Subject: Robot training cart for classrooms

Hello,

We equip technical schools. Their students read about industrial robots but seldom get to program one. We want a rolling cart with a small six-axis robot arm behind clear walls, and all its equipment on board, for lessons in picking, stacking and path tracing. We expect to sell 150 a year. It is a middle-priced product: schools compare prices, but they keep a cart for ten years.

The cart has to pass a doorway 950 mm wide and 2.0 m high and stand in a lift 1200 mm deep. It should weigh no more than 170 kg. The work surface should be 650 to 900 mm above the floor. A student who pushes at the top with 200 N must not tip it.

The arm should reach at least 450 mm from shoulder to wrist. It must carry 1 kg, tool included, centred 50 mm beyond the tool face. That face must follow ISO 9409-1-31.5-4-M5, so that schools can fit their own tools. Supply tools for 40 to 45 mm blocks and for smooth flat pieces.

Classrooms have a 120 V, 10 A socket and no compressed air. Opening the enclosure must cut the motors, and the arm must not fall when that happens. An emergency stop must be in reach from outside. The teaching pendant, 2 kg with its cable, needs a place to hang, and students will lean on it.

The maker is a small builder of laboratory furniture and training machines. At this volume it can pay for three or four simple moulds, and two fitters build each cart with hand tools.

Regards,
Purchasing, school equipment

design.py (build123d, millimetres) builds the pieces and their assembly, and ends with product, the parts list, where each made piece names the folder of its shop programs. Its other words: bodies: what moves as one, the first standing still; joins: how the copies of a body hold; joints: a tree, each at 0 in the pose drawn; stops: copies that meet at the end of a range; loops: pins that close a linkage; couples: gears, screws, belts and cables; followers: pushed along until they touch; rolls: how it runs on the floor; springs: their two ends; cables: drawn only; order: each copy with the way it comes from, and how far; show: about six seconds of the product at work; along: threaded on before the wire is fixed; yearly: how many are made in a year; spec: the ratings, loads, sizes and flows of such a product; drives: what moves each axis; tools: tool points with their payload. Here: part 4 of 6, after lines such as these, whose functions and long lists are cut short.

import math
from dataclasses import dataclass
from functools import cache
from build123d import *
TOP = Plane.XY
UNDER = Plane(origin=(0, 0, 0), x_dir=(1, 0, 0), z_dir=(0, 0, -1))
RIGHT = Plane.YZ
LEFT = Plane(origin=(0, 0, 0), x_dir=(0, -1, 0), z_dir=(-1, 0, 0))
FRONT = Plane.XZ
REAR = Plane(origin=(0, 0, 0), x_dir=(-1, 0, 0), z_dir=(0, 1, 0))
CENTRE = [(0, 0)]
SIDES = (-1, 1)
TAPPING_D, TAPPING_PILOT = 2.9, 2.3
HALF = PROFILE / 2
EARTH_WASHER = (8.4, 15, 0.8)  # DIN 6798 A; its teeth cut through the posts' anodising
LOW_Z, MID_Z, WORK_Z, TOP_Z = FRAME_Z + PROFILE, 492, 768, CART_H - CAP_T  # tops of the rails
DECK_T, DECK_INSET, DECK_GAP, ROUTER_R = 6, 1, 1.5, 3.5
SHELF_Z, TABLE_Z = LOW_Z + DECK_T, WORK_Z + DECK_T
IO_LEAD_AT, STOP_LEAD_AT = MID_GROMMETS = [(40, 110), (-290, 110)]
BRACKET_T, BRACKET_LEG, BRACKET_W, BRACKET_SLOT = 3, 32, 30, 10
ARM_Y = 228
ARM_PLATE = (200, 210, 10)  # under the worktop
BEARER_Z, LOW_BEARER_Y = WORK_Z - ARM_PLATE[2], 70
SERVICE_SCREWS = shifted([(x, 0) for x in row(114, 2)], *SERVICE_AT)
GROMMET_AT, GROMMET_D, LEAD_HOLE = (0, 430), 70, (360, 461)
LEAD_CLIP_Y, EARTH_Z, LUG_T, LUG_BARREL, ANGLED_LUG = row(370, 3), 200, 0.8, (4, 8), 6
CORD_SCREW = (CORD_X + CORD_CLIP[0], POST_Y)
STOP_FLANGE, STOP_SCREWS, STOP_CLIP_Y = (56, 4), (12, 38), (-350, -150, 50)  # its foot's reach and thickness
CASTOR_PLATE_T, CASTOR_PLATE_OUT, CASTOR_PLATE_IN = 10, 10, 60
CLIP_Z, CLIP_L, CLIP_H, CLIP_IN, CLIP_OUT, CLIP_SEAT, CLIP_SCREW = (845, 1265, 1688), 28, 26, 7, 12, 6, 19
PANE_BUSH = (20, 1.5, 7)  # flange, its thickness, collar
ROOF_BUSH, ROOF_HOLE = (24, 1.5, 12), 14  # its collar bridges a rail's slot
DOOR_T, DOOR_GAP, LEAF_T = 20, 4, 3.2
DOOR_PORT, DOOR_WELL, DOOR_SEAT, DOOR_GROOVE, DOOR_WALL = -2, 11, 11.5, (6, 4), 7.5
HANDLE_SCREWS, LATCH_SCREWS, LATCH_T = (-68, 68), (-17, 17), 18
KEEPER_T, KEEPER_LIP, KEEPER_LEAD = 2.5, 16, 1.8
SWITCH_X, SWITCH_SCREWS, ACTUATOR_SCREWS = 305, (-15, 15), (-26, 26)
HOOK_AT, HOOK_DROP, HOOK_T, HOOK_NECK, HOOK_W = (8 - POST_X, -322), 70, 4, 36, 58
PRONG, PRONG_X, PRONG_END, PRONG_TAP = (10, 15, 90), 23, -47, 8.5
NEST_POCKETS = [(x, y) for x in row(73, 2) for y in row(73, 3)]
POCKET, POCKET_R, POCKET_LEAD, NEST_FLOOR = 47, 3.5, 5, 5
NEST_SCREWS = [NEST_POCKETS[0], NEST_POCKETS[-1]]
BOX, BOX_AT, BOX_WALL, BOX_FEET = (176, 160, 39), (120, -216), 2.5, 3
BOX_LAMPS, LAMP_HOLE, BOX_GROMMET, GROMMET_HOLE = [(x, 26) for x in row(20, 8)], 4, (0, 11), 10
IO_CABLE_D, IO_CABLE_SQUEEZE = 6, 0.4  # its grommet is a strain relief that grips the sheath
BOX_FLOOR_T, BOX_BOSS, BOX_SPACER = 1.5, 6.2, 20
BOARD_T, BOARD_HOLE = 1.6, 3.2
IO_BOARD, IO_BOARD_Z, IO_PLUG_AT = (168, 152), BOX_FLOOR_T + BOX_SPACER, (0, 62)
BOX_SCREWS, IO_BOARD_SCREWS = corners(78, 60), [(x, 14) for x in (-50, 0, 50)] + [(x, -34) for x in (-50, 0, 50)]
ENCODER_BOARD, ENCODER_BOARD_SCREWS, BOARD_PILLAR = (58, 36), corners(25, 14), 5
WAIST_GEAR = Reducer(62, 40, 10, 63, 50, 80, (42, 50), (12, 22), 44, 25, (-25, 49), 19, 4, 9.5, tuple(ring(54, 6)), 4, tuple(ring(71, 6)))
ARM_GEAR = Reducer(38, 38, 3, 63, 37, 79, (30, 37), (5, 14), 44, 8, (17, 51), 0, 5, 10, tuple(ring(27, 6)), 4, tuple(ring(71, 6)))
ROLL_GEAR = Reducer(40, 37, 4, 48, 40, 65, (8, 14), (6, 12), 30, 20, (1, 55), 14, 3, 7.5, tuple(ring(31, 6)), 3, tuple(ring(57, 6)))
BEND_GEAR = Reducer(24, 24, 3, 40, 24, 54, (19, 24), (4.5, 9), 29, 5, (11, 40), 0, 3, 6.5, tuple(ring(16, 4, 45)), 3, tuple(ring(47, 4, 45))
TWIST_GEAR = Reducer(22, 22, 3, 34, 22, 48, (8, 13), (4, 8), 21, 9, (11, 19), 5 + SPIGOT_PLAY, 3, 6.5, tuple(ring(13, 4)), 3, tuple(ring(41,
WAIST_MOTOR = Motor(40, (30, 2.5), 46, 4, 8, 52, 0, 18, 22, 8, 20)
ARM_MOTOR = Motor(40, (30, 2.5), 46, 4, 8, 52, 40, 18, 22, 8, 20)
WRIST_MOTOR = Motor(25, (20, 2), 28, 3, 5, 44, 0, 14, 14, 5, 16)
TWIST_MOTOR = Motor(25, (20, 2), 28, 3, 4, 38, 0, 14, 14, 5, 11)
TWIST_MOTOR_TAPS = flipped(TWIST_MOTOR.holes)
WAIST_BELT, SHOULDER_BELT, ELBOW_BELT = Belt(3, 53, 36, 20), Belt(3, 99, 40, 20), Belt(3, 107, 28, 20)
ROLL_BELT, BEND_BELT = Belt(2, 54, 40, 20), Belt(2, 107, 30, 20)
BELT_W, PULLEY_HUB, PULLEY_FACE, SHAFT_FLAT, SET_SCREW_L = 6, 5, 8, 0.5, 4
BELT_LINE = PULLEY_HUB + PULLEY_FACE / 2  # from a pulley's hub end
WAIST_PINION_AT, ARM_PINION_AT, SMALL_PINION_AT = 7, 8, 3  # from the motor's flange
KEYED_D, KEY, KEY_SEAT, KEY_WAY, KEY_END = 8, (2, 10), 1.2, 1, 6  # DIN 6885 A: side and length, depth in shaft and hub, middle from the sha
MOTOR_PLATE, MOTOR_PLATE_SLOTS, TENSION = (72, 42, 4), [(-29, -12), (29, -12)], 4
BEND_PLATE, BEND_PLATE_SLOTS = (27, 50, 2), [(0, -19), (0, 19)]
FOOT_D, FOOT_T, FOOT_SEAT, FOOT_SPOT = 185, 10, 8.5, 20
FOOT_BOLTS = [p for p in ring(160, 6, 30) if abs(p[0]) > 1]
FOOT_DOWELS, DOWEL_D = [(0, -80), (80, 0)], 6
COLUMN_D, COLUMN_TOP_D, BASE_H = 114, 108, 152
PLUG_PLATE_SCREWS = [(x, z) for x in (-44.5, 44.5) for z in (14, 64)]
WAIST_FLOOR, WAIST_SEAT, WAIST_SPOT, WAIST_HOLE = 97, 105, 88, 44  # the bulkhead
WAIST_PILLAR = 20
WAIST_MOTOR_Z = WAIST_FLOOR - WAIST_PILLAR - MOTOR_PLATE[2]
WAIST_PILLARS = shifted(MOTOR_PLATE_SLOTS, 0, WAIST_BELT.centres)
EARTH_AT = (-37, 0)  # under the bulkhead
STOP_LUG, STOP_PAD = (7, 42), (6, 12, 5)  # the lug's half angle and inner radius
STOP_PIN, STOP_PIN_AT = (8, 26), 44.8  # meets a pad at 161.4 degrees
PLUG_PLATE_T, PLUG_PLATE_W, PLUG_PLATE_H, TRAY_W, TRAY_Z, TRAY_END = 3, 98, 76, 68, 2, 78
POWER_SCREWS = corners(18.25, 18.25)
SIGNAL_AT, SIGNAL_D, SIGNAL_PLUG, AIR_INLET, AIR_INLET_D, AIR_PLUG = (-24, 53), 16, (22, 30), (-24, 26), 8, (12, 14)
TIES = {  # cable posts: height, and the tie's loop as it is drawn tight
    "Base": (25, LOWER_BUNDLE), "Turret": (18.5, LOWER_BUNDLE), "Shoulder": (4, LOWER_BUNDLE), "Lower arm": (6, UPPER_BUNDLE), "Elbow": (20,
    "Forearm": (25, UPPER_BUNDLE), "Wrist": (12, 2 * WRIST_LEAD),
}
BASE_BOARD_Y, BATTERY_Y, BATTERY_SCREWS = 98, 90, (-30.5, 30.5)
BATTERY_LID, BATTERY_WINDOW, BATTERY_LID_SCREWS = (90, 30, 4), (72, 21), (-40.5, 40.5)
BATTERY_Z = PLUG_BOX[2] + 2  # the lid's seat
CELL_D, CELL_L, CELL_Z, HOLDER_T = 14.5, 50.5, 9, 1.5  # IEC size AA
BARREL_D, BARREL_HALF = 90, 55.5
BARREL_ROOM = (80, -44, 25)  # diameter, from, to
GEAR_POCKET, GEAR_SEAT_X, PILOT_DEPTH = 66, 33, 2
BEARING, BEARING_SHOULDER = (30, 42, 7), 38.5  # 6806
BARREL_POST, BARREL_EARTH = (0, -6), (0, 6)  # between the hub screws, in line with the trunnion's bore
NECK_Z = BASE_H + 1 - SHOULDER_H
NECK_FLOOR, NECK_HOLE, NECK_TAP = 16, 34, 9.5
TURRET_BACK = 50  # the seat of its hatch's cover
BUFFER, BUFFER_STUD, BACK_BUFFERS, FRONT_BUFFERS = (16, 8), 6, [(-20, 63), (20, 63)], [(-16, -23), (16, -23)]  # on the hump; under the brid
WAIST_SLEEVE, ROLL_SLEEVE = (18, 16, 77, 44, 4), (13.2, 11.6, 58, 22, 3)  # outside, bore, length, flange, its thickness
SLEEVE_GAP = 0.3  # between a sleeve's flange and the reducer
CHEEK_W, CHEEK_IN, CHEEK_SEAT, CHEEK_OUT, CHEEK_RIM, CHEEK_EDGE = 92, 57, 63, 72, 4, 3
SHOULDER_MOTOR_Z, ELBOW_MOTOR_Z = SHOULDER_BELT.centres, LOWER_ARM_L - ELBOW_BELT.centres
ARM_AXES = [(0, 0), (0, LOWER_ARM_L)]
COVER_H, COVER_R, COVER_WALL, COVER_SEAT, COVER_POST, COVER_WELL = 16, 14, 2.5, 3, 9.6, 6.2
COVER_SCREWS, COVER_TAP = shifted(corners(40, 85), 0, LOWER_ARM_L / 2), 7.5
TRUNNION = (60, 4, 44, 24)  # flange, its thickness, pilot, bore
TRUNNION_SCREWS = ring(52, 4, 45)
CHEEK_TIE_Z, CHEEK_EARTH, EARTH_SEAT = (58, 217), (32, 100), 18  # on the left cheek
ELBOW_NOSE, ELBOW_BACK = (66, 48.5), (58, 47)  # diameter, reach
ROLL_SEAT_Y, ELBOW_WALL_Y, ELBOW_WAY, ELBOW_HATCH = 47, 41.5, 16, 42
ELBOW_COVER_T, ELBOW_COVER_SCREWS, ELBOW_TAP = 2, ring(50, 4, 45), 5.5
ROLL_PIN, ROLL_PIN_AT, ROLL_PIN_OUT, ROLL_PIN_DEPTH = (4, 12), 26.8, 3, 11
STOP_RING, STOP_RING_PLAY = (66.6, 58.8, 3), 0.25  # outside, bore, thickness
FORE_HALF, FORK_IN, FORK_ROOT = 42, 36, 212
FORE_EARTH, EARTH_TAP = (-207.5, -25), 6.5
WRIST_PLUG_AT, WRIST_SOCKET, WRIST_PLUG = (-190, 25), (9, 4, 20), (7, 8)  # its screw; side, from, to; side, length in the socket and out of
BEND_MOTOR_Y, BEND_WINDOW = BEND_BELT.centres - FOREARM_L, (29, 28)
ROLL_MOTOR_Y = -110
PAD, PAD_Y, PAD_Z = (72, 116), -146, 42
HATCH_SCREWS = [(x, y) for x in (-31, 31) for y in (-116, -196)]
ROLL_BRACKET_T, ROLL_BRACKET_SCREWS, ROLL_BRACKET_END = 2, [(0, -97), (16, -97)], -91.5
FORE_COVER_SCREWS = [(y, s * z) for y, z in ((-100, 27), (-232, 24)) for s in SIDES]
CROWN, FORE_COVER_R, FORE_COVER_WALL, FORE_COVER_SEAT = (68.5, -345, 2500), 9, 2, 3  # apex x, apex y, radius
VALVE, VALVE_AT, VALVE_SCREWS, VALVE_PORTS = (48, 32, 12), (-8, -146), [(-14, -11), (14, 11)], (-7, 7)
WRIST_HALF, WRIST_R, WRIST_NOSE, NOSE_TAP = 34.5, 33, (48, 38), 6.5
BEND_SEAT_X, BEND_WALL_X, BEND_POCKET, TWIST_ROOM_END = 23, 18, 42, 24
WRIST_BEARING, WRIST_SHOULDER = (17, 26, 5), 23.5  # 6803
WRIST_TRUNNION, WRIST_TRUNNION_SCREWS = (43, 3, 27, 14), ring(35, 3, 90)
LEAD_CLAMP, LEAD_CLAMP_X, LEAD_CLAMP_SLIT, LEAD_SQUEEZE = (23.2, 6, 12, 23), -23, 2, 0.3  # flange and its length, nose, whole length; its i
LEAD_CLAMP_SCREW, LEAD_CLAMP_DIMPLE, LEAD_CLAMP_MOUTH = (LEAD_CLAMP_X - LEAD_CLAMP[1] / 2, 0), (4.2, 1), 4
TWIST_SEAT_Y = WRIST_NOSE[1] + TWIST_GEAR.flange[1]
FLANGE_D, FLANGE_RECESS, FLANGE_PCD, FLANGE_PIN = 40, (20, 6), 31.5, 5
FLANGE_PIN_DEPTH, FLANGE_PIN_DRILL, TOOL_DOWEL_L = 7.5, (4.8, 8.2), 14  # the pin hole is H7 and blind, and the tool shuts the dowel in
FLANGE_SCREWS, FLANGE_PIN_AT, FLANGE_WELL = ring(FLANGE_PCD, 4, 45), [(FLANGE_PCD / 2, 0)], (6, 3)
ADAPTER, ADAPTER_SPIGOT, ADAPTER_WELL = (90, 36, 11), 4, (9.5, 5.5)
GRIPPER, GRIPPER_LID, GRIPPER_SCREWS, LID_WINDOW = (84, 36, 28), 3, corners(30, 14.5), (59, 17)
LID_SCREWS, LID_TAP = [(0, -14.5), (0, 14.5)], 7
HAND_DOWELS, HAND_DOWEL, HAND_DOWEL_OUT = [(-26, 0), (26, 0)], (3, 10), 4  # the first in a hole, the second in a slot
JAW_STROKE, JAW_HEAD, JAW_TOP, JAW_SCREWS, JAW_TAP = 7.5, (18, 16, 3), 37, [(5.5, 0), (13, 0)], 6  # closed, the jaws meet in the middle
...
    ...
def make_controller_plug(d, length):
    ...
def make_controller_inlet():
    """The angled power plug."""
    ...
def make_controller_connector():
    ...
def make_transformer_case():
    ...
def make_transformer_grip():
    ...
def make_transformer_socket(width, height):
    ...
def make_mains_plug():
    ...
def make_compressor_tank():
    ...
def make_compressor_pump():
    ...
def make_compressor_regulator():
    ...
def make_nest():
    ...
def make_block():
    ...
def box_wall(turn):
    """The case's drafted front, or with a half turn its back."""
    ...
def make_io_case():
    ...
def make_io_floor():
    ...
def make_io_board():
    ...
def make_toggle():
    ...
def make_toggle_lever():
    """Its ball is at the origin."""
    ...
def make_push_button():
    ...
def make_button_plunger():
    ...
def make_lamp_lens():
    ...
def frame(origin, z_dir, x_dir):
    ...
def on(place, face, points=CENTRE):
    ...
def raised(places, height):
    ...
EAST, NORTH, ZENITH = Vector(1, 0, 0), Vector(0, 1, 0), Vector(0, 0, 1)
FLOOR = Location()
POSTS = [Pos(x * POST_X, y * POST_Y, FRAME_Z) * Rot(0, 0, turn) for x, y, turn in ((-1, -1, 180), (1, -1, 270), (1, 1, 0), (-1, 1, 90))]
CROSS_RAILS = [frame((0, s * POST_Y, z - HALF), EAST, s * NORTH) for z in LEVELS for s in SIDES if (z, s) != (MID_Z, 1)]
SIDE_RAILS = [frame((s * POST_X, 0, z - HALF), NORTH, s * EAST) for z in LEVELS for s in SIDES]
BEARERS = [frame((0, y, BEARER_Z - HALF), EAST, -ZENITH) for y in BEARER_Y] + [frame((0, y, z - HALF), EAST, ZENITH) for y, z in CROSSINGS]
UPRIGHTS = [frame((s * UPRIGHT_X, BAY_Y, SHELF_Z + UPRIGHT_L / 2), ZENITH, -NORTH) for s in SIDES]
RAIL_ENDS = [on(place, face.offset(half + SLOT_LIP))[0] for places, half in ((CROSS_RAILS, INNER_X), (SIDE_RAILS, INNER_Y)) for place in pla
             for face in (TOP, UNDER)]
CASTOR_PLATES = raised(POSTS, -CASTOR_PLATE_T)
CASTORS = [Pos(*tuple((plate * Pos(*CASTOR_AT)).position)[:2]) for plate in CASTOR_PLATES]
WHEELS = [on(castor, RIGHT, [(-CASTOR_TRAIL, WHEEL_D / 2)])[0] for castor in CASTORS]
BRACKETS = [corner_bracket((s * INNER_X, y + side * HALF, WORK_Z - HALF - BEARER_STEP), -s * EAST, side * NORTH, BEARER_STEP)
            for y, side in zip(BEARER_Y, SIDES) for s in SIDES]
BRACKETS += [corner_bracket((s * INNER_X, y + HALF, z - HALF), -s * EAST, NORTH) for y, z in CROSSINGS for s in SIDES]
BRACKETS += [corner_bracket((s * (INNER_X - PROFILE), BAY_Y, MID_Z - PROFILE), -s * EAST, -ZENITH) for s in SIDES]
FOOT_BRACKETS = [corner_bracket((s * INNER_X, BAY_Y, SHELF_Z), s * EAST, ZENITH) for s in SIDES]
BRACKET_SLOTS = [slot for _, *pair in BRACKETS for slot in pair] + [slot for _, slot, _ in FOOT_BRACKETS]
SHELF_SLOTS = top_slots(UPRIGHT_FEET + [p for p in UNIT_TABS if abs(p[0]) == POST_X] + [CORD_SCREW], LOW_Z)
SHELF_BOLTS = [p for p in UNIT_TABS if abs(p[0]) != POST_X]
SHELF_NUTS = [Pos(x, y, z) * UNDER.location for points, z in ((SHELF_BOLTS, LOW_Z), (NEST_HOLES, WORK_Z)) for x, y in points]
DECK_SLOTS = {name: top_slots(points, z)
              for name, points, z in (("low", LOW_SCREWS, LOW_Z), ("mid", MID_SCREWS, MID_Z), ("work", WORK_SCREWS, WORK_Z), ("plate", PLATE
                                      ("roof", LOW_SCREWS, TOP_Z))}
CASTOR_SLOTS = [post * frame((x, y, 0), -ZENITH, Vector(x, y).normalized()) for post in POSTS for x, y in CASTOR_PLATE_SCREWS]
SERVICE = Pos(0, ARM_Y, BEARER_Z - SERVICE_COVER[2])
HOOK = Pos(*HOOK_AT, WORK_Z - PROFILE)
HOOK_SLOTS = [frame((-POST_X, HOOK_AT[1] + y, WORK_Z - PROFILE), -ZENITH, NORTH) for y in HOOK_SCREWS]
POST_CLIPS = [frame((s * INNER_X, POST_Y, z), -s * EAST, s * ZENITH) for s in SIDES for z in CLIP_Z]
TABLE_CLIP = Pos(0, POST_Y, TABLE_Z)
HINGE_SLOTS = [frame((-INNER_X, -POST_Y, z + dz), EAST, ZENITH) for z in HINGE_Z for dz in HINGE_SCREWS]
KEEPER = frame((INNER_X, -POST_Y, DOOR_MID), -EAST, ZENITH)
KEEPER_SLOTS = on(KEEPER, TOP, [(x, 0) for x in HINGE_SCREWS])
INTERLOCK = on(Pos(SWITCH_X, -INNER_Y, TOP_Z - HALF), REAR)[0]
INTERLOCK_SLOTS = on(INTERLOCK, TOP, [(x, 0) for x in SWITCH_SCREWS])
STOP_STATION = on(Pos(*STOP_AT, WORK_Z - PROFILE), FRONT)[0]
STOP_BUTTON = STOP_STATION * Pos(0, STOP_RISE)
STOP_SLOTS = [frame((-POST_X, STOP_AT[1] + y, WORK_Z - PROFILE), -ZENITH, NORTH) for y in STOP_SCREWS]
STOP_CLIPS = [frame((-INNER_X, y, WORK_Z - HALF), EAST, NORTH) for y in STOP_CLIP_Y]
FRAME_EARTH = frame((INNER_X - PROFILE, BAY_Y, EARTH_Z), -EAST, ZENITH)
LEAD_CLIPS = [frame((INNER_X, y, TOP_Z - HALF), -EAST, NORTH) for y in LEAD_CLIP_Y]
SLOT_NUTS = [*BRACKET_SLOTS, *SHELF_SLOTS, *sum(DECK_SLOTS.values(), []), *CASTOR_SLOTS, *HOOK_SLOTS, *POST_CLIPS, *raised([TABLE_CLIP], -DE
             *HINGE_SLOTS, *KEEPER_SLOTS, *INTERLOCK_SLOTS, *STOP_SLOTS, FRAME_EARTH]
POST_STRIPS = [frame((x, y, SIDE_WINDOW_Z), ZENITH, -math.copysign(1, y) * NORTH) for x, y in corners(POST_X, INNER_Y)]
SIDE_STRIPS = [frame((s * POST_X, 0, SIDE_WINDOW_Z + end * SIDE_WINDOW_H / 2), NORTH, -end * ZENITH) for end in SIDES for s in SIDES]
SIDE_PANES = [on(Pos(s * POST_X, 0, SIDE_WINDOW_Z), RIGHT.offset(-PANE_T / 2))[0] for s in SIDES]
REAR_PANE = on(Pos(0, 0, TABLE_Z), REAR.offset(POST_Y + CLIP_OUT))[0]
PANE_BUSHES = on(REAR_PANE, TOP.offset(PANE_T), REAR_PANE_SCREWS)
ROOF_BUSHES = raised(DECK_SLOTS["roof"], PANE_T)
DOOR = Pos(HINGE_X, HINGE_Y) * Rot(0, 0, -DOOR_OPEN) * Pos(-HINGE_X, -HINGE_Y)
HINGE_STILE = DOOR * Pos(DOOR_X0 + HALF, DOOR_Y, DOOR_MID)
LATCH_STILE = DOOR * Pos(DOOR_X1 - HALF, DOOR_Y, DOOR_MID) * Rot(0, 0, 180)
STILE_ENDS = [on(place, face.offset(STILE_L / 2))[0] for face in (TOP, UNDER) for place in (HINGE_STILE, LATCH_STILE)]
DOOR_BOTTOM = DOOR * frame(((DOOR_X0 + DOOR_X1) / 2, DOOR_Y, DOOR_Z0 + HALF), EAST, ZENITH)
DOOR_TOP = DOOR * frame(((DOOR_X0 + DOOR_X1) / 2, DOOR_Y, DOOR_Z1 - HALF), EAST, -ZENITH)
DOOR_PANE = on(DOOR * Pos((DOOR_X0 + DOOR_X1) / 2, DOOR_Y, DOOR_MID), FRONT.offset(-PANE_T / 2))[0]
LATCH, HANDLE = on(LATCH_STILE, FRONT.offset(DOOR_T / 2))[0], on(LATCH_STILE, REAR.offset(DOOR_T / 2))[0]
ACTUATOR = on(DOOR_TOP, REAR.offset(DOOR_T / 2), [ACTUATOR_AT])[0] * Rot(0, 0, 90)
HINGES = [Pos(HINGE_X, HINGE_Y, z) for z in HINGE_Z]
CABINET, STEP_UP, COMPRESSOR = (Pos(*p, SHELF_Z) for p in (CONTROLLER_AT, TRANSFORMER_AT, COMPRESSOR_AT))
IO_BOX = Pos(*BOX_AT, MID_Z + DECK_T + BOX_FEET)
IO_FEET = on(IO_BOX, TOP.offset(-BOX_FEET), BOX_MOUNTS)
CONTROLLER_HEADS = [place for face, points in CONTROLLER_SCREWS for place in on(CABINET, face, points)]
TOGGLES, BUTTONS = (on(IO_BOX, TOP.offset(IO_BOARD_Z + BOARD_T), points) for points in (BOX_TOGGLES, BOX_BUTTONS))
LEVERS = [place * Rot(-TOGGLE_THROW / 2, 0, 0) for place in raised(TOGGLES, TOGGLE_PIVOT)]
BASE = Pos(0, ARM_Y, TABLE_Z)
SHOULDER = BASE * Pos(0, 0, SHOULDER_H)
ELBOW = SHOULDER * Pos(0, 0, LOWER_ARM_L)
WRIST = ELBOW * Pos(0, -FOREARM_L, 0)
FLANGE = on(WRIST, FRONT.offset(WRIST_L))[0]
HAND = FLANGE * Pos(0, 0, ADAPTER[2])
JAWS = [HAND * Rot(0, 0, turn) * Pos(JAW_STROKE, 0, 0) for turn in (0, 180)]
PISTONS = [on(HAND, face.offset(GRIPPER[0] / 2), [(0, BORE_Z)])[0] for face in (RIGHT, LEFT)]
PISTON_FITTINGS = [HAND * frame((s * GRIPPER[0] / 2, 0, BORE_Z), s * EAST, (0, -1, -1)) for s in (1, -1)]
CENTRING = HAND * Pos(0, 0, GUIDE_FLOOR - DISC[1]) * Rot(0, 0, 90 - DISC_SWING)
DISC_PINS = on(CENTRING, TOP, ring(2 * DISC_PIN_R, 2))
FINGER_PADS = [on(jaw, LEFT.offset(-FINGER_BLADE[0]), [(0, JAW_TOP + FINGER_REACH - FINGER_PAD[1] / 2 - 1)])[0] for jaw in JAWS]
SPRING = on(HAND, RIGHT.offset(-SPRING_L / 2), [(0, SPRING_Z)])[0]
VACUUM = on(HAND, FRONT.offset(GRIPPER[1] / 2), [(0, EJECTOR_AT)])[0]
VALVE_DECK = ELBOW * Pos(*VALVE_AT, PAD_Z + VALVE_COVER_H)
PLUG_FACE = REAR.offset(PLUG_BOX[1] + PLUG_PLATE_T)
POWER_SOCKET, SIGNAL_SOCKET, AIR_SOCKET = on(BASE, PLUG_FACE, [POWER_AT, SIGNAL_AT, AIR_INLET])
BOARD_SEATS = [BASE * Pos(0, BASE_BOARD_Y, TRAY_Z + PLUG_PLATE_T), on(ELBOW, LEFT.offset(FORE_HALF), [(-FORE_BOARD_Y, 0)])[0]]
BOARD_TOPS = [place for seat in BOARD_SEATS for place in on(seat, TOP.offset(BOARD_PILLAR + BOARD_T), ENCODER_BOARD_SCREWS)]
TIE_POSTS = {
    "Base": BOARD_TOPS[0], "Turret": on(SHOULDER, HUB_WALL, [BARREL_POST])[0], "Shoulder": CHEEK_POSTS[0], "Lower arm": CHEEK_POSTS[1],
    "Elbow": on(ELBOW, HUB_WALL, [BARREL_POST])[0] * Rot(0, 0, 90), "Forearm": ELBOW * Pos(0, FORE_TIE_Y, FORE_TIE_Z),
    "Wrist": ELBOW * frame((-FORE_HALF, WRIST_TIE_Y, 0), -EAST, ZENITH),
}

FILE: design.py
BASE_EARTH = on(BASE, UNDER.offset(-WAIST_FLOOR), [EARTH_AT])[0]
LINK_EARTHS = [on(SHOULDER, HUB_WALL, [BARREL_EARTH])[0], on(SHOULDER, LEFT.offset(CHEEK_SEAT), [CHEEK_EARTH])[0], on(ELBOW, HUB_WALL, [BARREL_EARTH])[0]]
FOREARM_EARTH, WRIST_LINK = (ELBOW * frame((-FORE_HALF, *place), -EAST, ZENITH) for place in (FORE_EARTH, WRIST_PLUG_AT))
BATTERY_SEAT = BASE * Pos(0, BATTERY_Y, BATTERY_Z)
BATTERY = on(BATTERY_SEAT, UNDER)[0]
SLEEVES = [BASE * Pos(0, 0, WAIST_SEAT + WAIST_GEAR.length + SLEEVE_GAP), on(ELBOW, REAR.offset(SLEEVE_GAP - ROLL_SEAT_Y))[0]]
ROLL_STOP = on(ELBOW, FRONT.offset(ELBOW_NOSE[1] + STOP_RING_PLAY))[0]
TRUNNIONS = on(SHOULDER, LEFT.offset(CHEEK_SEAT), ARM_AXES)
BEARINGS = on(SHOULDER, RIGHT.offset(-BARREL_HALF), ARM_AXES)
STOP_PADS = [BASE * Rot(0, 0, s * STOP_LUG[0]) * frame((0, -STOP_LUG[1] - STOP_PAD[0] / 2, BASE_H - 0.5 - STOP_PAD[1] / 2), s * EAST, NORTH) for s in SIDES]
BUFFERS = on(SHOULDER, HUMP_TOP, BACK_BUFFERS) + on(SHOULDER, BRIDGE_UNDER, FRONT_BUFFERS)
ARM_COVERS = [on(SHOULDER, face.offset(CHEEK_OUT))[0] for face in (RIGHT, LEFT)]

WAIST_UNIT = BASE * Pos(0, 0, WAIST_SEAT)
ARM_UNITS = on(SHOULDER, RIGHT.offset(GEAR_SEAT_X), ARM_AXES)
ROLL_UNIT = on(ELBOW, FRONT.offset(ROLL_SEAT_Y))[0]
BEND_UNIT = on(WRIST, RIGHT.offset(BEND_SEAT_X))[0]
TWIST_UNIT = on(WRIST, REAR.offset(-TWIST_SEAT_Y))[0]
WAIST_SERVO = BASE * Pos(0, WAIST_BELT.centres, WAIST_MOTOR_Z)
ARM_SERVOS = on(SHOULDER, RIGHT.offset(CHEEK_SEAT), [(0, SHOULDER_MOTOR_Z), (0, ELBOW_MOTOR_Z)])
WRIST_SERVOS = [on(ELBOW, REAR.offset(ROLL_MOTOR_Y), [(-ROLL_BELT.centres, 0)])[0] * Rot(0, 0, 180),
                on(ELBOW, RIGHT.offset(FORE_HALF), [(BEND_MOTOR_Y, 0)])[0] * Rot(0, 0, 180)]
TWIST_SERVO = TWIST_UNIT * Pos(0, 0, TWIST_GEAR.length) * Rot(0, 180, 0)
LARGE_PINIONS, SMALL_PINIONS = raised([WAIST_SERVO], WAIST_PINION_AT) + raised(ARM_SERVOS, ARM_PINION_AT), raised(WRIST_SERVOS, SMALL_PINION_AT)
PULLEY_L = PULLEY_HUB + PULLEY_FACE
WAIST_WHEEL = WAIST_UNIT * Pos(0, 0, WAIST_GEAR.shaft[0])
ARM_WHEELS = raised(ARM_UNITS, ARM_GEAR.shaft[1] - PULLEY_L)
ROLL_WHEEL = ROLL_UNIT * Pos(0, 0, ROLL_GEAR.shaft[1] - PULLEY_L)
BEND_WHEEL = BEND_UNIT * Pos(0, 0, BEND_GEAR.shaft[1]) * Rot(180, 0, 0)
PULLEYS = {  # body: place, bore
    "waist input": (WAIST_WHEEL, WAIST_GEAR.shaft_d), "shoulder input": (ARM_WHEELS[0], ARM_GEAR.shaft_d), "elbow input": (ARM_WHEELS[1], ARM_GEAR.shaft_d),
    "roll input": (ROLL_WHEEL, ROLL_GEAR.shaft_d), "bend input": (BEND_WHEEL, BEND_GEAR.shaft_d),
    "waist rotor": (LARGE_PINIONS[0], ARM_MOTOR.shaft_d), "shoulder rotor": (LARGE_PINIONS[1], ARM_MOTOR.shaft_d),
    "elbow rotor": (LARGE_PINIONS[2], ARM_MOTOR.shaft_d),
    "roll rotor": (SMALL_PINIONS[0], WRIST_MOTOR.shaft_d), "bend rotor": (SMALL_PINIONS[1], WRIST_MOTOR.shaft_d),
}
KEYS = dict(zip([body for body, (_, bore) in PULLEYS.items() if bore == KEYED_D],
                [end * Pos(KEY_SEAT - KEYED_D / 2, 0, -KEY_END)
                 for end in raised(ARM_UNITS, ARM_GEAR.shaft[1]) + raised([WAIST_SERVO, *ARM_SERVOS], ARM_MOTOR.shaft_l)]))


def under_flange(unit, gear):
    return on(unit, UNDER.offset(-gear.flange[0]), gear.flange_holes)


def over_flange(unit, gear):
    return on(unit, TOP.offset(gear.flange[1]), gear.flange_holes)


def into_hub(unit, gear, wall):
    return on(unit, UNDER.offset(wall), gear.hub_holes)


def each(places, face, points):
    return [spot for place in places for spot in on(place, face, points)]


# The screws of arm and tool, and the castors' stems, go in with medium thread locker
STANDARD = {"cap": "ISO4762 M{}x{}", "button": "ISO7380 M{}x{}", "sunk": "ISO10642 M{}x{}", "set": "ISO4026 M{}x{}", "tapping": "TAPPING {}x{}"}
SCREWS = {  # name: kind, thread, length, body (or one for each), places
    "Rail screw": ("button", 8, 20, "cart", raised(RAIL_ENDS, EARTH_WASHER[2])),
    "Post foot screw": ("button", 8, 20, "cart", each(CASTOR_PLATES, UNDER, CENTRE)),
    "Castor plate screw": ("button", 5, 20, "cart", raised(CASTOR_SLOTS, CASTOR_PLATE_T)),
    "Bracket screw": ("button", 5, 12, "cart", raised(BRACKET_SLOTS, BRACKET_T)),
    "Shelf screw": ("button", 5, 20, "cart", raised(SHELF_SLOTS, DECK_T + BRACKET_T)),
    "Tab screw": ("button", 5, 16, "cart", on(FLOOR, TOP.offset(SHELF_Z + BRACKET_T), SHELF_BOLTS)),
    "Frame earth screw": ("button", 5, 10, "cart", raised([FRAME_EARTH], LUG_T)),
    "Bottom shelf screw": ("sunk", 5, 16, "cart", raised(DECK_SLOTS["low"], DECK_T)),
    "Middle shelf screw": ("sunk", 5, 16, "cart", raised(DECK_SLOTS["mid"], DECK_T)),
    "Worktop screw": ("sunk", 5, 16, "cart", raised(DECK_SLOTS["work"], DECK_T)),
    "Arm plate screw": ("sunk", 5, 25, "cart", raised(DECK_SLOTS["plate"], DECK_T + ARM_PLATE[2])),
    "Service cover screw": ("button", 4, 10, "cart", on(SERVICE, UNDER, [(x, -y) for x, y in SERVICE_SCREWS])),
    "Nest screw": ("sunk", 5, 20, "cart", each(NESTS, TOP.offset(NEST_FLOOR), NEST_SCREWS)),
    "Hook screw": ("button", 5, 12, "cart", raised(HOOK_SLOTS, HOOK_T)),
    "Prong screw": ("button", 4, 10, "cart", on(HOOK, TOP.offset(HOOK_T - HOOK_DROP), HOOK_PRONG_SCREWS)),
    "Clip screw": ("cap", 5, 16, "cart", raised(POST_CLIPS, CLIP_SEAT)),
    "Table clip screw": ("cap", 5, 20, "cart", raised([TABLE_CLIP], CLIP_SEAT)),
    "Rear pane screw": ("button", 5, 12, "cart", raised(PANE_BUSHES, PANE_BUSH[1])),
    "Roof screw": ("button", 5, 16, "cart", raised(ROOF_BUSHES, ROOF_BUSH[1])),
    "Post leaf screw": ("sunk", 5, 12, "cart", raised(HINGE_SLOTS, LEAF_T)),
    "Keeper screw": ("sunk", 5, 12, "cart", raised(KEEPER_SLOTS, KEEPER_T)),
    "Interlock screw": ("button", 5, 12, "cart", raised(INTERLOCK_SLOTS, 4)),
    "Station screw": ("button", 5, 12, "cart", raised(STOP_SLOTS, STOP_FLANGE[1])),
    "Door corner screw": ("cap", 6, 40, "door", each([HINGE_STILE, LATCH_STILE], LEFT.offset(HALF - DOOR_SEAT), [(0, z) for z in DOOR_CORNERS])),
    "Door leaf screw": ("sunk", 5, 12, "door", on(HINGE_STILE, LEFT.offset(HALF + LEAF_T), [(0, z) for z in HINGE_TAPS])),
    "Handle screw": ("button", 5, 30, "door", on(LATCH, TOP, [(0, z) for z in HANDLE_SCREWS])),
    "Latch screw": ("button", 3, 10, "door", on(LATCH, TOP.offset(4), [(DOOR_SOLID, z) for z in LATCH_SCREWS])),
    "Actuator screw": ("button", 3, 10, "door", on(ACTUATOR, TOP.offset(4), [(x, 0) for x in ACTUATOR_SCREWS])),
    "IO board screw": ("tapping", TAPPING_D, 9.5, "cart", on(IO_BOX, UNDER.offset(-IO_BOARD_Z), [(x, -y) for x, y in IO_BOARD_SCREWS])),
    "IO floor screw": ("tapping", TAPPING_D, 32, "cart", on(IO_BOX, UNDER, BOX_SCREWS)),
    "IO mounting screw": ("button", 4, 16, "cart", each(IO_FEET, UNDER.offset(DECK_T), CENTRE)),
    "Foot bolt": ("cap", 8, 25, "cart", on(BASE, TOP.offset(FOOT_SEAT), FOOT_BOLTS)),
    "Connector plate screw": ("cap", 3, 8, "cart", on(BASE, PLUG_FACE, PLUG_PLATE_SCREWS)),
    "Socket screw": ("button", 3, 8, "cart", on(POWER_SOCKET, TOP, POWER_SCREWS)),
    "Battery screw": ("button", 3, 5, "cart", on(BATTERY, TOP.offset(HOLDER_T), [(x, 0) for x in BATTERY_SCREWS])),
    "Battery lid screw": ("button", 3, 10, "cart", on(BATTERY_SEAT, TOP.offset(BATTERY_LID[2]), [(x, 0) for x in BATTERY_LID_SCREWS])),
    "Board screw": ("button", 3, 5, ["cart"] * 3 + ["forearm"] * 4, BOARD_TOPS[1:]),
    "Waist hub screw": ("cap", 4, 16, "cart", into_hub(WAIST_UNIT, WAIST_GEAR, WAIST_SEAT - WAIST_FLOOR)),
    "Base earth screw": ("cap", 4, 10, "cart", raised([BASE_EARTH], LUG_T)),
    "Waist flange screw": ("cap", 4, 16, "turret", under_flange(WAIST_UNIT, WAIST_GEAR)),
    "Waist plate screw": ("cap", 4, 10, "cart", on(WAIST_SERVO, UNDER, [(x, -y) for x, y in MOTOR_PLATE_SLOTS])),
    "Large motor screw": ("cap", 4, 10, ["cart"] * 2 + ["lower arm"] * 4, each([WAIST_SERVO, *ARM_SERVOS], TOP.offset(MOTOR_PLATE[2]), ARM_MOTOR.taps)),
    "Arm plate tension screw": ("cap", 4, 10, "lower arm", each(ARM_SERVOS, TOP.offset(MOTOR_PLATE[2]), MOTOR_PLATE_SLOTS)),
    "Arm flange screw": ("cap", 4, 12, "lower arm", [p for unit in ARM_UNITS for p in over_flange(unit, ARM_GEAR)]),
    "Arm hub screw": ("cap", 5, 16, ["turret"] * 6 + ["elbow"] * 6, [p for unit in ARM_UNITS for p in into_hub(unit, ARM_GEAR, GEAR_SEAT_X - BARREL_ROOM[2])]),
    "Trunnion screw": ("cap", 4, 10, "lower arm", each(TRUNNIONS, TOP.offset(TRUNNION[1]), TRUNNION_SCREWS)),
    "Link earth screw": ("cap", 4, 6, ["turret", "lower arm", "elbow", "forearm"], raised([*LINK_EARTHS, FOREARM_EARTH], LUG_T)),
    "Turret cover screw": ("button", 3, 6, "turret", on(SHOULDER, REAR.offset(TURRET_BACK + ELBOW_COVER_T), ELBOW_COVER_SCREWS)),
    "Arm cover screw": ("cap", 3, 8, "lower arm", each(ARM_COVERS, TOP.offset(COVER_SEAT), COVER_SCREWS)),
    "Roll hub screw": ("cap", 3, 12, "elbow", into_hub(ROLL_UNIT, ROLL_GEAR, ROLL_SEAT_Y - ELBOW_WALL_Y)),
    "Elbow cover screw": ("button", 3, 6, "elbow", on(ELBOW, REAR.offset(ELBOW_BACK[1] + ELBOW_COVER_T), ELBOW_COVER_SCREWS)),
    "Roll flange screw": ("cap", 3, 12, "forearm", under_flange(ROLL_UNIT, ROLL_GEAR)),
    "Small motor screw": ("button", 3, 6, "forearm", each(WRIST_SERVOS, TOP.offset(BEND_PLATE[2]), WRIST_MOTOR.taps)),
    "Roll bracket screw": ("button", 3, 6, "forearm", on(ELBOW, TOP.offset(PAD_Z + ROLL_BRACKET_T), ROLL_BRACKET_SCREWS)),
    "Bend plate screw": ("button", 3, 6, "forearm", on(WRIST_SERVOS[1], TOP.offset(BEND_PLATE[2]), BEND_PLATE_SLOTS)),
    "Bend flange screw": ("cap", 3, 10, "forearm", over_flange(BEND_UNIT, BEND_GEAR)),
    "Wrist trunnion screw": ("button", 3, 8, "forearm", on(WRIST, LEFT.offset(FORE_HALF + WRIST_TRUNNION[1]), WRIST_TRUNNION_SCREWS)),
    "Wrist socket screw": ("button", 3, 6, "forearm", raised([WRIST_LINK], HOLDER_T)),
    "Forearm cover screw": ("cap", 3, 8, "forearm", each([ELBOW, ELBOW * Rot(0, 180, 0)], RIGHT.offset(FORE_HALF + FORE_COVER_SEAT), FORE_COVER_SCREWS)),
    "Valve cover screw": ("cap", 3, 8, "forearm", on(ELBOW, TOP.offset(PAD_Z + FORE_COVER_SEAT), HATCH_SCREWS)),
    "Valve screw": ("tapping", TAPPING_D, 13, "forearm", on(VALVE_DECK, TOP.offset(5), VALVE_SCREWS)),
    "Bend hub screw": ("cap", 3, 10, "wrist", into_hub(BEND_UNIT, BEND_GEAR, BEND_SEAT_X - BEND_WALL_X)),
    "Lead clamp screw": ("set", 4, 20, "wrist", on(WRIST, UNDER.offset(LEAD_CLAMP[0] / 2 - LEAD_CLAMP_DIMPLE[1] + 20), [LEAD_CLAMP_SCREW])),
    "Twist flange screw": ("cap", 3, 10, "wrist", under_flange(TWIST_UNIT, TWIST_GEAR)),
    "Twist motor screw": ("cap", 3, 8, "wrist", on(TWIST_UNIT, TOP.offset(TWIST_GEAR.length + TWIST_MOTOR.flange_t), TWIST_MOTOR_TAPS)),
    "Twist hub screw": ("cap", 3, 8, "flange", on(FLANGE, TOP.offset(-FLANGE_RECESS[1] - FLANGE_WELL[1]), TWIST_GEAR.hub_holes)),
    "Adapter screw": ("cap", 5, 16, "flange", on(HAND, TOP.offset(-ADAPTER_WELL[1]), FLANGE_SCREWS)),
    "Gripper screw": ("cap", 3, 40, "flange", on(HAND, TOP.offset(GRIPPER[2] + GRIPPER_LID), GRIPPER_SCREWS)),
    "Lid screw": ("cap", 3, 8, "flange", on(HAND, TOP.offset(GRIPPER[2] + GRIPPER_LID), LID_SCREWS)),
    "Piston set screw": ("set", 4, 10, "flange", on(HAND, REAR.offset(PISTON_LOCK[1] / 2 + 10), PISTON_LOCKS)),
    "Ejector screw": ("cap", 3, 25, "flange", on(VACUUM, TOP.offset(EJECTOR[1]), [(x, 0) for x in EJECTOR_SCREWS])),
    "Finger screw": ("cap", 3, 10, ["right jaw"] * 2 + ["left jaw"] * 2, each(JAWS, TOP.offset(JAW_TOP + FINGER_BASE[2] - FLANGE_WELL[1]), JAW_SCREWS)),
    "Pulley set screw": ("set", 3, SET_SCREW_L, list(PULLEYS),
                         [on(place, RIGHT.offset(bore / 2 - SHAFT_FLAT + SET_SCREW_L), [(0, PULLEY_HUB / 2)])[0] for place, bore in PULLEYS.values()]),
}


def screws(name):
    kind, m, length, _, places = SCREWS[name]
    makers = {"cap": lambda: make_cap_screw(m, length), "button": lambda: make_button_screw(m, length), "sunk": lambda: make_sunk_screw(length),
              "set": lambda: make_set_screw(m, length), "tapping": lambda: make_tapping_screw(length)}
    return [place * makers[kind]() for place in places]


if __name__ == "__main__":
    assembly = Compound(children=[
        *[place * make_post() for place in POSTS],  # Post
        *[place * make_post_cap() for place in raised(POSTS, POST_L)],  # Post cap
        *[place * make_cross_rail() for place in CROSS_RAILS],  # Cross rail
        *[place * make_side_rail() for place in SIDE_RAILS],  # Side rail
        *[place * make_bearer() for place in BEARERS],  # Bearer
        *[place * make_upright() for place in UPRIGHTS],  # Upright
        *[place * make_angle_bracket() for place, _, _ in BRACKETS + FOOT_BRACKETS],  # Angle bracket
        *[place * make_slot_nut() for place in SLOT_NUTS],  # Slot nut
        *[place * make_ring(*EARTH_WASHER) for place in RAIL_ENDS],  # Earthing washer
        *[place * make_castor_plate() for place in CASTOR_PLATES],  # Castor plate
        *[place * make_castor_stem() for place in CASTORS],  # Castor stem
        *[place * make_castor_fork() for place in CASTORS],  # Castor fork
        *[place * make_castor_wheel() for place in WHEELS],  # Castor wheel
        *[place * make_castor_pedal() for place in CASTORS[:2]],  # Castor pedal
        Pos(0, 0, LOW_Z) * make_bottom_shelf(),  # Bottom shelf-1
        Pos(0, 0, MID_Z) * make_middle_shelf(),  # Middle shelf-1
        Pos(0, 0, WORK_Z) * make_worktop(),  # Worktop-1
        Pos(0, ARM_Y, BEARER_Z) * make_arm_plate(),  # Arm plate-1
        SERVICE * make_service_cover(),  # Service cover-1
        Pos(*GROMMET_AT, TABLE_Z) * make_grommet(GROMMET_D, DECK_T),  # Worktop grommet-1
        *[Pos(*place, MID_Z + DECK_T) * make_grommet(GROMMET_HOLE, DECK_T) for place in MID_GROMMETS],  # Shelf grommet
        *[place * make_lock_nut() for place in SHELF_NUTS],  # Shelf nut
        *[place * make_post_strip() for place in POST_STRIPS],  # Post glazing strip
        *[place * make_side_strip() for place in SIDE_STRIPS],  # Side glazing strip

        *[place * make_side_pane() for place in SIDE_PANES],  # Side pane
        REAR_PANE * make_rear_pane(),  # Rear pane-1
        Pos(0, 0, TOP_Z) * make_roof_pane(),  # Roof pane-1
        *[place * make_pane_bush() for place in PANE_BUSHES],  # Pane bush
        *[place * make_pane_bush(ROOF_BUSH) for place in ROOF_BUSHES],  # Roof bush
        *[place * make_pane_clip() for place in POST_CLIPS + [TABLE_CLIP]],  # Pane clip
        HINGE_STILE * make_hinge_stile(),  # Hinge stile-1
        LATCH_STILE * make_latch_stile(),  # Latch stile-1
        *[place * make_stile_cap() for place in STILE_ENDS],  # Stile cap
        DOOR_BOTTOM * make_door_bottom_rail(),  # Door bottom rail-1
        DOOR_TOP * make_door_top_rail(),  # Door top rail-1
        *[place * Pos(HALF, 0, 0) * make_stile_strip() for place in (HINGE_STILE, LATCH_STILE)],  # Stile glazing strip
        *[place * Pos(HALF, 0, 0) * make_rail_strip() for place in (DOOR_BOTTOM, DOOR_TOP)],  # Rail glazing strip
        DOOR_PANE * make_door_pane(),  # Door pane-1
        *[place * make_post_leaf() for place in HINGES],  # Hinge post leaf
        *[DOOR * place * make_door_leaf() for place in HINGES],  # Hinge door leaf
        HANDLE * make_handle(),  # Door handle-1
        LATCH * make_latch_body(),  # Latch body-1
        LATCH * make_latch_magnet(),  # Latch magnet-1
        KEEPER * make_latch_keeper(),  # Latch keeper-1
        INTERLOCK * make_interlock_base(),  # Interlock base-1
        INTERLOCK * make_interlock_head(),  # Interlock head-1
        ACTUATOR * make_interlock_actuator(),  # Interlock actuator-1
        *[place * make_cable_clip() for place in LEAD_CLIPS + STOP_CLIPS],  # Cable clip
        Pos(*CORD_SCREW, SHELF_Z) * make_cord_clip(),  # Cord clip-1
        STOP_STATION * make_stop_station(),  # Emergency stop box-1
        STOP_BUTTON * make_stop_button(),  # Emergency stop button-1
        FRAME_EARTH * Rot(0, 0, 180) * make_earth_lug(5, 15),  # Frame earth lug-1
        HOOK * make_pendant_hook(),  # Pendant hook-1
        *[HOOK * Pos(s * PRONG_X, 0, -HOOK_DROP) * make_hook_prong() for s in SIDES],  # Hook prong
        CABINET * make_controller_case(),  # Controller case-1
        CABINET * make_controller_front(),  # Controller front-1
        *[place * make_controller_screw() for place in CONTROLLER_HEADS],  # Controller screw
        CABINET * make_controller_breaker(),  # Controller breaker-1
        CABINET * make_controller_lever(),  # Controller lever-1
        CABINET * make_controller_rail(),  # Controller rail-1
        CABINET * make_controller_inlet(),  # Controller inlet-1
        CABINET * make_controller_connector(),  # Controller connector-1
        on(CABINET, CONTROLLER_FACE, [(-45, 170)])[0] * make_controller_plug(22, 10),  # Controller fuse-1
        on(CABINET, CONTROLLER_FACE, [(-38, 110)])[0] * make_controller_plug(26, 26),  # Controller pendant plug-1
        STEP_UP * make_transformer_case(),  # Transformer case-1
        STEP_UP * make_transformer_grip(),  # Transformer grip-1
        *[place * make_transformer_socket(28, 26) for place in on(STEP_UP, FRONT, [(4, 57), (36, 57)])],  # Transformer socket
        on(STEP_UP, FRONT, [(66, 62)])[0] * make_transformer_socket(22, 42),  # Transformer switch-1
        on(STEP_UP, FRONT, [(66, 114)])[0] * make_controller_plug(12, 5),  # Transformer lamp-1
        on(STEP_UP, FRONT, [(-34, 57)])[0] * make_mains_plug(),  # Transformer plug-1
        COMPRESSOR * make_compressor_tank(),  # Compressor tank-1
        COMPRESSOR * make_compressor_pump(),  # Compressor pump-1
        COMPRESSOR * make_compressor_regulator(),  # Compressor regulator-1
        *[place * make_nest() for place in NESTS],  # Block nest
        *[place * make_block() for place in on(NESTS[0], TOP.offset(NEST_FLOOR), NEST_POCKETS)],  # Block
        IO_BOX * make_io_case(),  # IO case-1
        IO_BOX * make_io_floor(),  # IO floor-1
        *[place * make_ring(BOARD_HOLE, 6, BOX_SPACER) for place in on(IO_BOX, TOP.offset(BOX_FLOOR_T), BOX_SCREWS)],  # IO spacer
        IO_BOX * Pos(0, 0, IO_BOARD_Z) * make_io_board(),  # IO board-1
        *[place * make_toggle() for place in TOGGLES],  # Toggle switch
        *[place * make_toggle_lever() for place in LEVERS],  # Toggle lever
        *[place * make_push_button() for place in BUTTONS],  # Push button
        *[place * make_button_plunger() for place in BUTTONS],  # Button plunger
        *[place * make_lamp_lens() for place in on(IO_BOX, box_wall(0), BOX_LAMPS)],  # Lamp lens
        on(IO_BOX, box_wall(180), [BOX_GROMMET])[0] * make_strain_relief(GROMMET_HOLE, BOX_WALL, IO_CABLE_D - IO_CABLE_SQUEEZE),  # IO grommet-1
        *[place * make_ring(4.3, 12, BOX_FEET) for place in IO_FEET],  # IO foot
        *[place * make_clinch_nut() for place in raised(IO_FEET, BOX_FEET + BOX_FLOOR_T)],  # IO floor nut
        BASE * make_base(),  # Base-1
        *[place * make_dowel(DOWEL_D, 24) for place in on(BASE, TOP.offset(-DECK_T - ARM_PLATE[2]), FOOT_DOWELS)],  # Foot dowel
        BASE * make_connector_plate(),  # Connector plate-1
        POWER_SOCKET * make_power_socket(),  # Power socket-1
        POWER_SOCKET * make_power_plug(),  # Power plug-1
        SIGNAL_SOCKET * make_bulkhead(SIGNAL_D, *SIGNAL_PLUG),  # Signal socket-1
        on(SIGNAL_SOCKET, UNDER.offset(PLUG_PLATE_T))[0] * make_nut(SIGNAL_D, 19, 4),  # Socket nut-1
        AIR_SOCKET * make_bulkhead(AIR_INLET_D, *AIR_PLUG),  # Air inlet-1
        on(AIR_SOCKET, UNDER.offset(PLUG_PLATE_T))[0] * make_nut(AIR_INLET_D, 13, 4),  # Air inlet nut-1
        TIE_POSTS["Base"] * make_cable_post(*TIES["Base"]),  # Base cable post-1
        TIE_POSTS["Turret"] * make_cable_post(*TIES["Turret"]),  # Turret cable post-1
        TIE_POSTS["Shoulder"] * make_cable_post(*TIES["Shoulder"]),  # Shoulder cable post-1
        TIE_POSTS["Lower arm"] * make_cable_post(*TIES["Lower arm"]),  # Lower arm cable post-1
        TIE_POSTS["Elbow"] * make_cable_post(*TIES["Elbow"]),  # Elbow cable post-1
        TIE_POSTS["Forearm"] * make_cable_post(*TIES["Forearm"]),  # Forearm cable post-1
        TIE_POSTS["Wrist"] * make_cable_post(*TIES["Wrist"]),  # Wrist cable post-1
        BASE_EARTH * make_earth_lug(4, 8),  # Base earth lug-1
        *[place * make_angled_lug() for place in LINK_EARTHS],  # Link earth lug
        FOREARM_EARTH * make_earth_lug(4, 8),  # Forearm earth lug-1
        BATTERY_SEAT * make_battery_lid(),  # Battery lid-1
        BATTERY * make_battery_holder(),  # Battery holder-1
        BATTERY * make_battery(),  # Encoder battery-1
        *[place * make_encoder_board() for place in raised(BOARD_SEATS, BOARD_PILLAR)],  # Encoder board
        *[place * make_pillar(3, 5, BOARD_PILLAR, 3.5) for place in each(BOARD_SEATS, TOP, ENCODER_BOARD_SCREWS)],  # Board pillar
        *[place * make_pillar(4, 7, WAIST_PILLAR, 8) for place in on(BASE, UNDER.offset(-WAIST_FLOOR), [(x, -y) for x, y in WAIST_PILLARS])],  # Waist pillar
        SHOULDER * make_turret(),  # Turret-1
        on(SHOULDER, REAR.offset(TURRET_BACK))[0] * make_elbow_cover(),  # Turret cover-1
        SLEEVES[0] * make_waist_sleeve(),  # Waist sleeve-1
        SLEEVES[0] * make_liner(WAIST_SLEEVE),  # Waist liner-1
        SHOULDER * Pos(0, STOP_PIN_AT, NECK_Z + NECK_FLOOR - STOP_PIN[1]) * make_dowel(*STOP_PIN),  # Waist stop pin-1
        *[place * make_stop_pad() for place in STOP_PADS],  # Waist stop pad
        *[place * make_buffer() for place in BUFFERS],  # Shoulder buffer
        SHOULDER * make_lower_arm(),  # Lower arm-1
        *[place * make_arm_cover() for place in ARM_COVERS],  # Arm cover
        *[place * make_trunnion() for place in TRUNNIONS],  # Trunnion
        *[place * make_snap_bush(TRUNNION[3], TRUNNION[1] + TRUNNION_REACH) for place in raised(TRUNNIONS, TRUNNION[1])],  # Cable bush
        *[place * make_bearing_ring(BEARING, True) for place in BEARINGS],  # Support bearing outer
        *[place * make_bearing_ring(BEARING, False) for place in BEARINGS],  # Support bearing inner
        ELBOW * make_elbow(),  # Elbow housing-1
        on(ELBOW, REAR.offset(ELBOW_BACK[1]))[0] * make_elbow_cover(),  # Elbow cover-1
        SLEEVES[1] * make_roll_sleeve(),  # Roll sleeve-1
        SLEEVES[1] * make_liner(ROLL_SLEEVE),  # Roll liner-1
        on(ELBOW, REAR.offset(-ELBOW_NOSE[1] - ROLL_PIN_OUT), [(0, ROLL_PIN_AT)])[0] * make_dowel(*ROLL_PIN),  # Roll stop pin-1
        ROLL_STOP * make_stop_ring(),  # Roll stop ring-1
        ELBOW * make_forearm(),  # Forearm-1
        *[ELBOW * Rot(0, turn, 0) * make_forearm_cover() for turn in (0, 180)],  # Forearm cover
        ELBOW * Pos(0, 0, PAD_Z) * make_valve_cover(),  # Valve cover-1
        VALVE_DECK * make_valves(),  # Valve manifold-1
        *[place * make_fitting(9, 16) for place in on(VALVE_DECK, RIGHT.offset(VALVE[0] / 2), [(y, VALVE[2] / 2) for y in VALVE_PORTS])],  # Valve fitting
        ELBOW * make_roll_bracket(),  # Roll motor bracket-1
        WRIST_SERVOS[1] * make_bend_plate(),  # Bend motor plate-1
        WRIST * make_wrist(),  # Wrist body-1
        on(WRIST, LEFT.offset(FORE_HALF))[0] * make_wrist_trunnion(),  # Wrist trunnion-1
        on(WRIST, LEFT.offset(-LEAD_CLAMP_X))[0] * make_lead_clamp(),  # Wrist lead clamp-1
        WRIST_LINK * make_wrist_socket(),  # Wrist lead socket-1
        WRIST_LINK * make_wrist_plug(),  # Wrist lead plug-1
        on(WRIST, RIGHT.offset(-WRIST_HALF))[0] * make_bearing_ring(WRIST_BEARING, True),  # Wrist bearing outer-1
        on(WRIST, RIGHT.offset(-WRIST_HALF))[0] * make_bearing_ring(WRIST_BEARING, False),  # Wrist bearing inner-1
        FLANGE * make_tool_flange(),  # Tool flange-1
        *[place * make_motor_plate() for place in (WAIST_SERVO, *ARM_SERVOS)],  # Motor plate
        WAIST_UNIT * make_gear_housing(WAIST_GEAR),  # Waist circular spline-1
        WAIST_UNIT * make_gear_rollers(WAIST_GEAR),  # Waist crossed roller bearing-1
        WAIST_UNIT * make_gear_hub(WAIST_GEAR),  # Waist flexspline-1
        WAIST_UNIT * make_gear_input(WAIST_GEAR),  # Waist wave generator-1
        *[place * make_gear_housing(ARM_GEAR) for place in ARM_UNITS],  # Arm circular spline
        *[place * make_gear_rollers(ARM_GEAR) for place in ARM_UNITS],  # Arm crossed roller bearing
        *[place * make_gear_hub(ARM_GEAR) for place in ARM_UNITS],  # Arm flexspline
        *[place * make_gear_input(ARM_GEAR) for place in ARM_UNITS],  # Arm wave generator
        ROLL_UNIT * make_gear_housing(ROLL_GEAR),  # Roll circular spline-1
        ROLL_UNIT * make_gear_rollers(ROLL_GEAR),  # Roll crossed roller bearing-1
        ROLL_UNIT * make_gear_hub(ROLL_GEAR),  # Roll flexspline-1
        ROLL_UNIT * make_gear_input(ROLL_GEAR),  # Roll wave generator-1
        BEND_UNIT * make_gear_housing(BEND_GEAR),  # Bend circular spline-1
        BEND_UNIT * make_gear_rollers(BEND_GEAR),  # Bend crossed roller bearing-1
        BEND_UNIT * make_gear_hub(BEND_GEAR),  # Bend flexspline-1
        BEND_UNIT * make_gear_input(BEND_GEAR),  # Bend wave generator-1
        TWIST_UNIT * make_gear_housing(TWIST_GEAR),  # Twist circular spline-1
        TWIST_UNIT * make_gear_rollers(TWIST_GEAR),  # Twist crossed roller bearing-1
        TWIST_UNIT * make_gear_hub(TWIST_GEAR),  # Twist flexspline-1
        TWIST_UNIT * make_gear_input(TWIST_GEAR),  # Twist wave generator-1
        WAIST_SERVO * make_motor_stator(WAIST_MOTOR),  # Waist motor stator-1
        WAIST_SERVO * make_motor_rotor(WAIST_MOTOR),  # Waist motor rotor-1
        WAIST_SERVO * make_motor_encoder(WAIST_MOTOR),  # Waist motor encoder-1
        *[place * make_motor_stator(ARM_MOTOR) for place in ARM_SERVOS],  # Arm motor stator
        *[place * make_motor_rotor(ARM_MOTOR) for place in ARM_SERVOS],  # Arm motor rotor
        *[place * make_motor_brake(ARM_MOTOR) for place in ARM_SERVOS],  # Arm motor brake
        *[place * make_motor_encoder(ARM_MOTOR) for place in ARM_SERVOS],  # Arm motor encoder
        *[place * make_motor_stator(WRIST_MOTOR) for place in WRIST_SERVOS],  # Wrist motor stator
        *[place * make_motor_rotor(WRIST_MOTOR) for place in WRIST_SERVOS],  # Wrist motor rotor
        *[place * make_motor_encoder(WRIST_MOTOR) for place in WRIST_SERVOS],  # Wrist motor encoder
        TWIST_SERVO * make_motor_stator(TWIST_MOTOR),  # Twist motor stator-1
        TWIST_SERVO * make_motor_rotor(TWIST_MOTOR),  # Twist motor rotor-1
        TWIST_SERVO * make_motor_encoder(TWIST_MOTOR),  # Twist motor encoder-1
        *[place * make_pulley(WAIST_BELT, WAIST_BELT.pinion, ARM_MOTOR.shaft_d) for place in LARGE_PINIONS],  # Large motor pulley
        *[place * make_pulley(ROLL_BELT, ROLL_BELT.pinion, WRIST_MOTOR.shaft_d) for place in SMALL_PINIONS],  # Small motor pulley
        *[place * make_key() for place in KEYS.values()],  # Pulley key
        WAIST_WHEEL * make_pulley(WAIST_BELT, WAIST_BELT.wheel, WAIST_GEAR.shaft_d),  # Waist pulley-1
        WAIST_WHEEL * Pos(0, 0, BELT_LINE) * Rot(0, 0, 90) * make_belt(WAIST_BELT),  # Waist belt-1
        ARM_WHEELS[0] * make_pulley(SHOULDER_BELT, SHOULDER_BELT.wheel, ARM_GEAR.shaft_d),  # Shoulder pulley-1
        ARM_WHEELS[0] * Pos(0, 0, BELT_LINE) * Rot(0, 0, 90) * make_belt(SHOULDER_BELT),  # Shoulder belt-1
        ARM_WHEELS[1] * make_pulley(ELBOW_BELT, ELBOW_BELT.wheel, ARM_GEAR.shaft_d),  # Elbow pulley-1
        ARM_WHEELS[1] * Pos(0, 0, BELT_LINE) * Rot(0, 0, -90) * make_belt(ELBOW_BELT),  # Elbow belt-1
        ROLL_WHEEL * make_pulley(ROLL_BELT, ROLL_BELT.wheel, ROLL_GEAR.shaft_d),  # Roll pulley-1
        ROLL_WHEEL * Pos(0, 0, BELT_LINE) * make_belt(ROLL_BELT),  # Roll belt-1
        BEND_WHEEL * make_pulley(BEND_BELT, BEND_BELT.wheel, BEND_GEAR.shaft_d),  # Bend pulley-1
        BEND_WHEEL * Pos(0, 0, BELT_LINE) * make_belt(BEND_BELT),  # Bend belt-1
        FLANGE * make_tool_adapter(),  # Tool adapter-1
        on(FLANGE, TOP.offset(-FLANGE_PIN_DEPTH), FLANGE_PIN_AT)[0] * make_dowel(FLANGE_PIN, TOOL_DOWEL_L),  # Tool dowel-1
        *[place * make_dowel(*HAND_DOWEL) for place in on(HAND, TOP.offset(HAND_DOWEL_OUT - HAND_DOWEL[1]), HAND_DOWELS)],  # Gripper dowel
        HAND * make_gripper_body(),  # Gripper body-1
        *[place * make_gripper_jaw() for place in JAWS],  # Gripper jaw
        *[place * make_finger() for place in raised(JAWS, JAW_TOP)],  # Finger
        *[place * make_finger_pad() for place in FINGER_PADS],  # Finger pad
        HAND * Pos(0, 0, GRIPPER[2]) * make_gripper_lid(),  # Gripper lid-1
        *[place * make_gripper_piston() for place in PISTONS],  # Gripper piston
        *[place * make_o_ring() for place in raised(PISTONS, -O_RING_GROOVE[0])],  # Piston seal
        CENTRING * make_centring_disc(),  # Centring disc-1
        *[place * make_dowel(*DISC_PIN) for place in DISC_PINS],  # Disc pin
        HAND * make_dowel(*DISC_PIVOT),  # Disc pivot-1
        SPRING * make_jaw_spring(),  # Jaw spring-1
        PISTON_FITTINGS[0] * make_branch_fitting(ELBOW_L),  # Gripper elbow fitting-1
        PISTON_FITTINGS[1] * make_branch_fitting(TEE_L),  # Gripper tee fitting-1
        VACUUM * make_ejector(),  # Vacuum ejector-1
        on(VACUUM, *EJECTOR_PORTS[0])[0] * make_fitting(11, 20, AIR_STUD),  # Ejector fitting-1
        VACUUM * Pos(0, 0, EJECTOR_NOSE) * make_cup_holder(),  # Cup holder-1
        VACUUM * Pos(0, 0, EJECTOR_NOSE) * make_suction_cup(),  # Suction cup-1
        *screws("Rail screw"),  # Rail screw
        *screws("Post foot screw"),  # Post foot screw
        *screws("Castor plate screw"),  # Castor plate screw
        *screws("Bracket screw"),  # Bracket screw
        *screws("Shelf screw"),  # Shelf screw
        *screws("Tab screw"),  # Tab screw
        *screws("Frame earth screw"),  # Frame earth screw
        *screws("Bottom shelf screw"),  # Bottom shelf screw
        *screws("Middle shelf screw"),  # Middle shelf screw
        *screws("Worktop screw"),  # Worktop screw
        *screws("Arm plate screw"),  # Arm plate screw
        *screws("Service cover screw"),  # Service cover screw
        *screws("Nest screw"),  # Nest screw
        *screws("Hook screw"),  # Hook screw
        *screws("Prong screw"),  # Prong screw
        *screws("Clip screw"),  # Clip screw
        *screws("Table clip screw"),  # Table clip screw
        *screws("Rear pane screw"),  # Rear pane screw
        *screws("Roof screw"),  # Roof screw
        *screws("Post leaf screw"),  # Post leaf screw
        *screws("Keeper screw"),  # Keeper screw
        *screws("Interlock screw"),  # Interlock screw
        *screws("Station screw"),  # Station screw
        *screws("Door corner screw"),  # Door corner screw
        *screws("Door leaf screw"),  # Door leaf screw
        *screws("Handle screw"),  # Handle screw
        *screws("Latch screw"),  # Latch screw
        *screws("Actuator screw"),  # Actuator screw
        *screws("IO board screw"),  # IO board screw
        *screws("IO floor screw"),  # IO floor screw
        *screws("IO mounting screw"),  # IO mounting screw
        *screws("Foot bolt"),  # Foot bolt
        *screws("Connector plate screw"),  # Connector plate screw
        *screws("Socket screw"),  # Socket screw
        *screws("Battery screw"),  # Battery screw
        *screws("Battery lid screw"),  # Battery lid screw
        *screws("Board screw"),  # Board screw
        *screws("Waist hub screw"),  # Waist hub screw
        *screws("Base earth screw"),  # Base earth screw
        *screws("Waist flange screw"),  # Waist flange screw
        *screws("Waist plate screw"),  # Waist plate screw
        *screws("Large motor screw"),  # Large motor screw
        *screws("Arm plate tension screw"),  # Arm plate tension screw
        *screws("Arm flange screw"),  # Arm flange screw
        *screws("Arm hub screw"),  # Arm hub screw
        *screws("Trunnion screw"),  # Trunnion screw
        *screws("Link earth screw"),  # Link earth screw
        *screws("Turret cover screw"),  # Turret cover screw
        *screws("Arm cover screw"),  # Arm cover screw
        *screws("Roll hub screw"),  # Roll hub screw
        *screws("Elbow cover screw"),  # Elbow cover screw
        *screws("Roll flange screw"),  # Roll flange screw
        *screws("Small motor screw"),  # Small motor screw
        *screws("Roll bracket screw"),  # Roll bracket screw
        *screws("Bend plate screw"),  # Bend plate screw
        *screws("Bend flange screw"),  # Bend flange screw
        *screws("Wrist trunnion screw"),  # Wrist trunnion screw
        *screws("Wrist socket screw"),  # Wrist socket screw
        *screws("Forearm cover screw"),  # Forearm cover screw
        *screws("Valve cover screw"),  # Valve cover screw
        *screws("Valve screw"),  # Valve screw
        *screws("Bend hub screw"),  # Bend hub screw
        *screws("Lead clamp screw"),  # Lead clamp screw
        *screws("Twist flange screw"),  # Twist flange screw
        *screws("Twist motor screw"),  # Twist motor screw
        *screws("Twist hub screw"),  # Twist hub screw
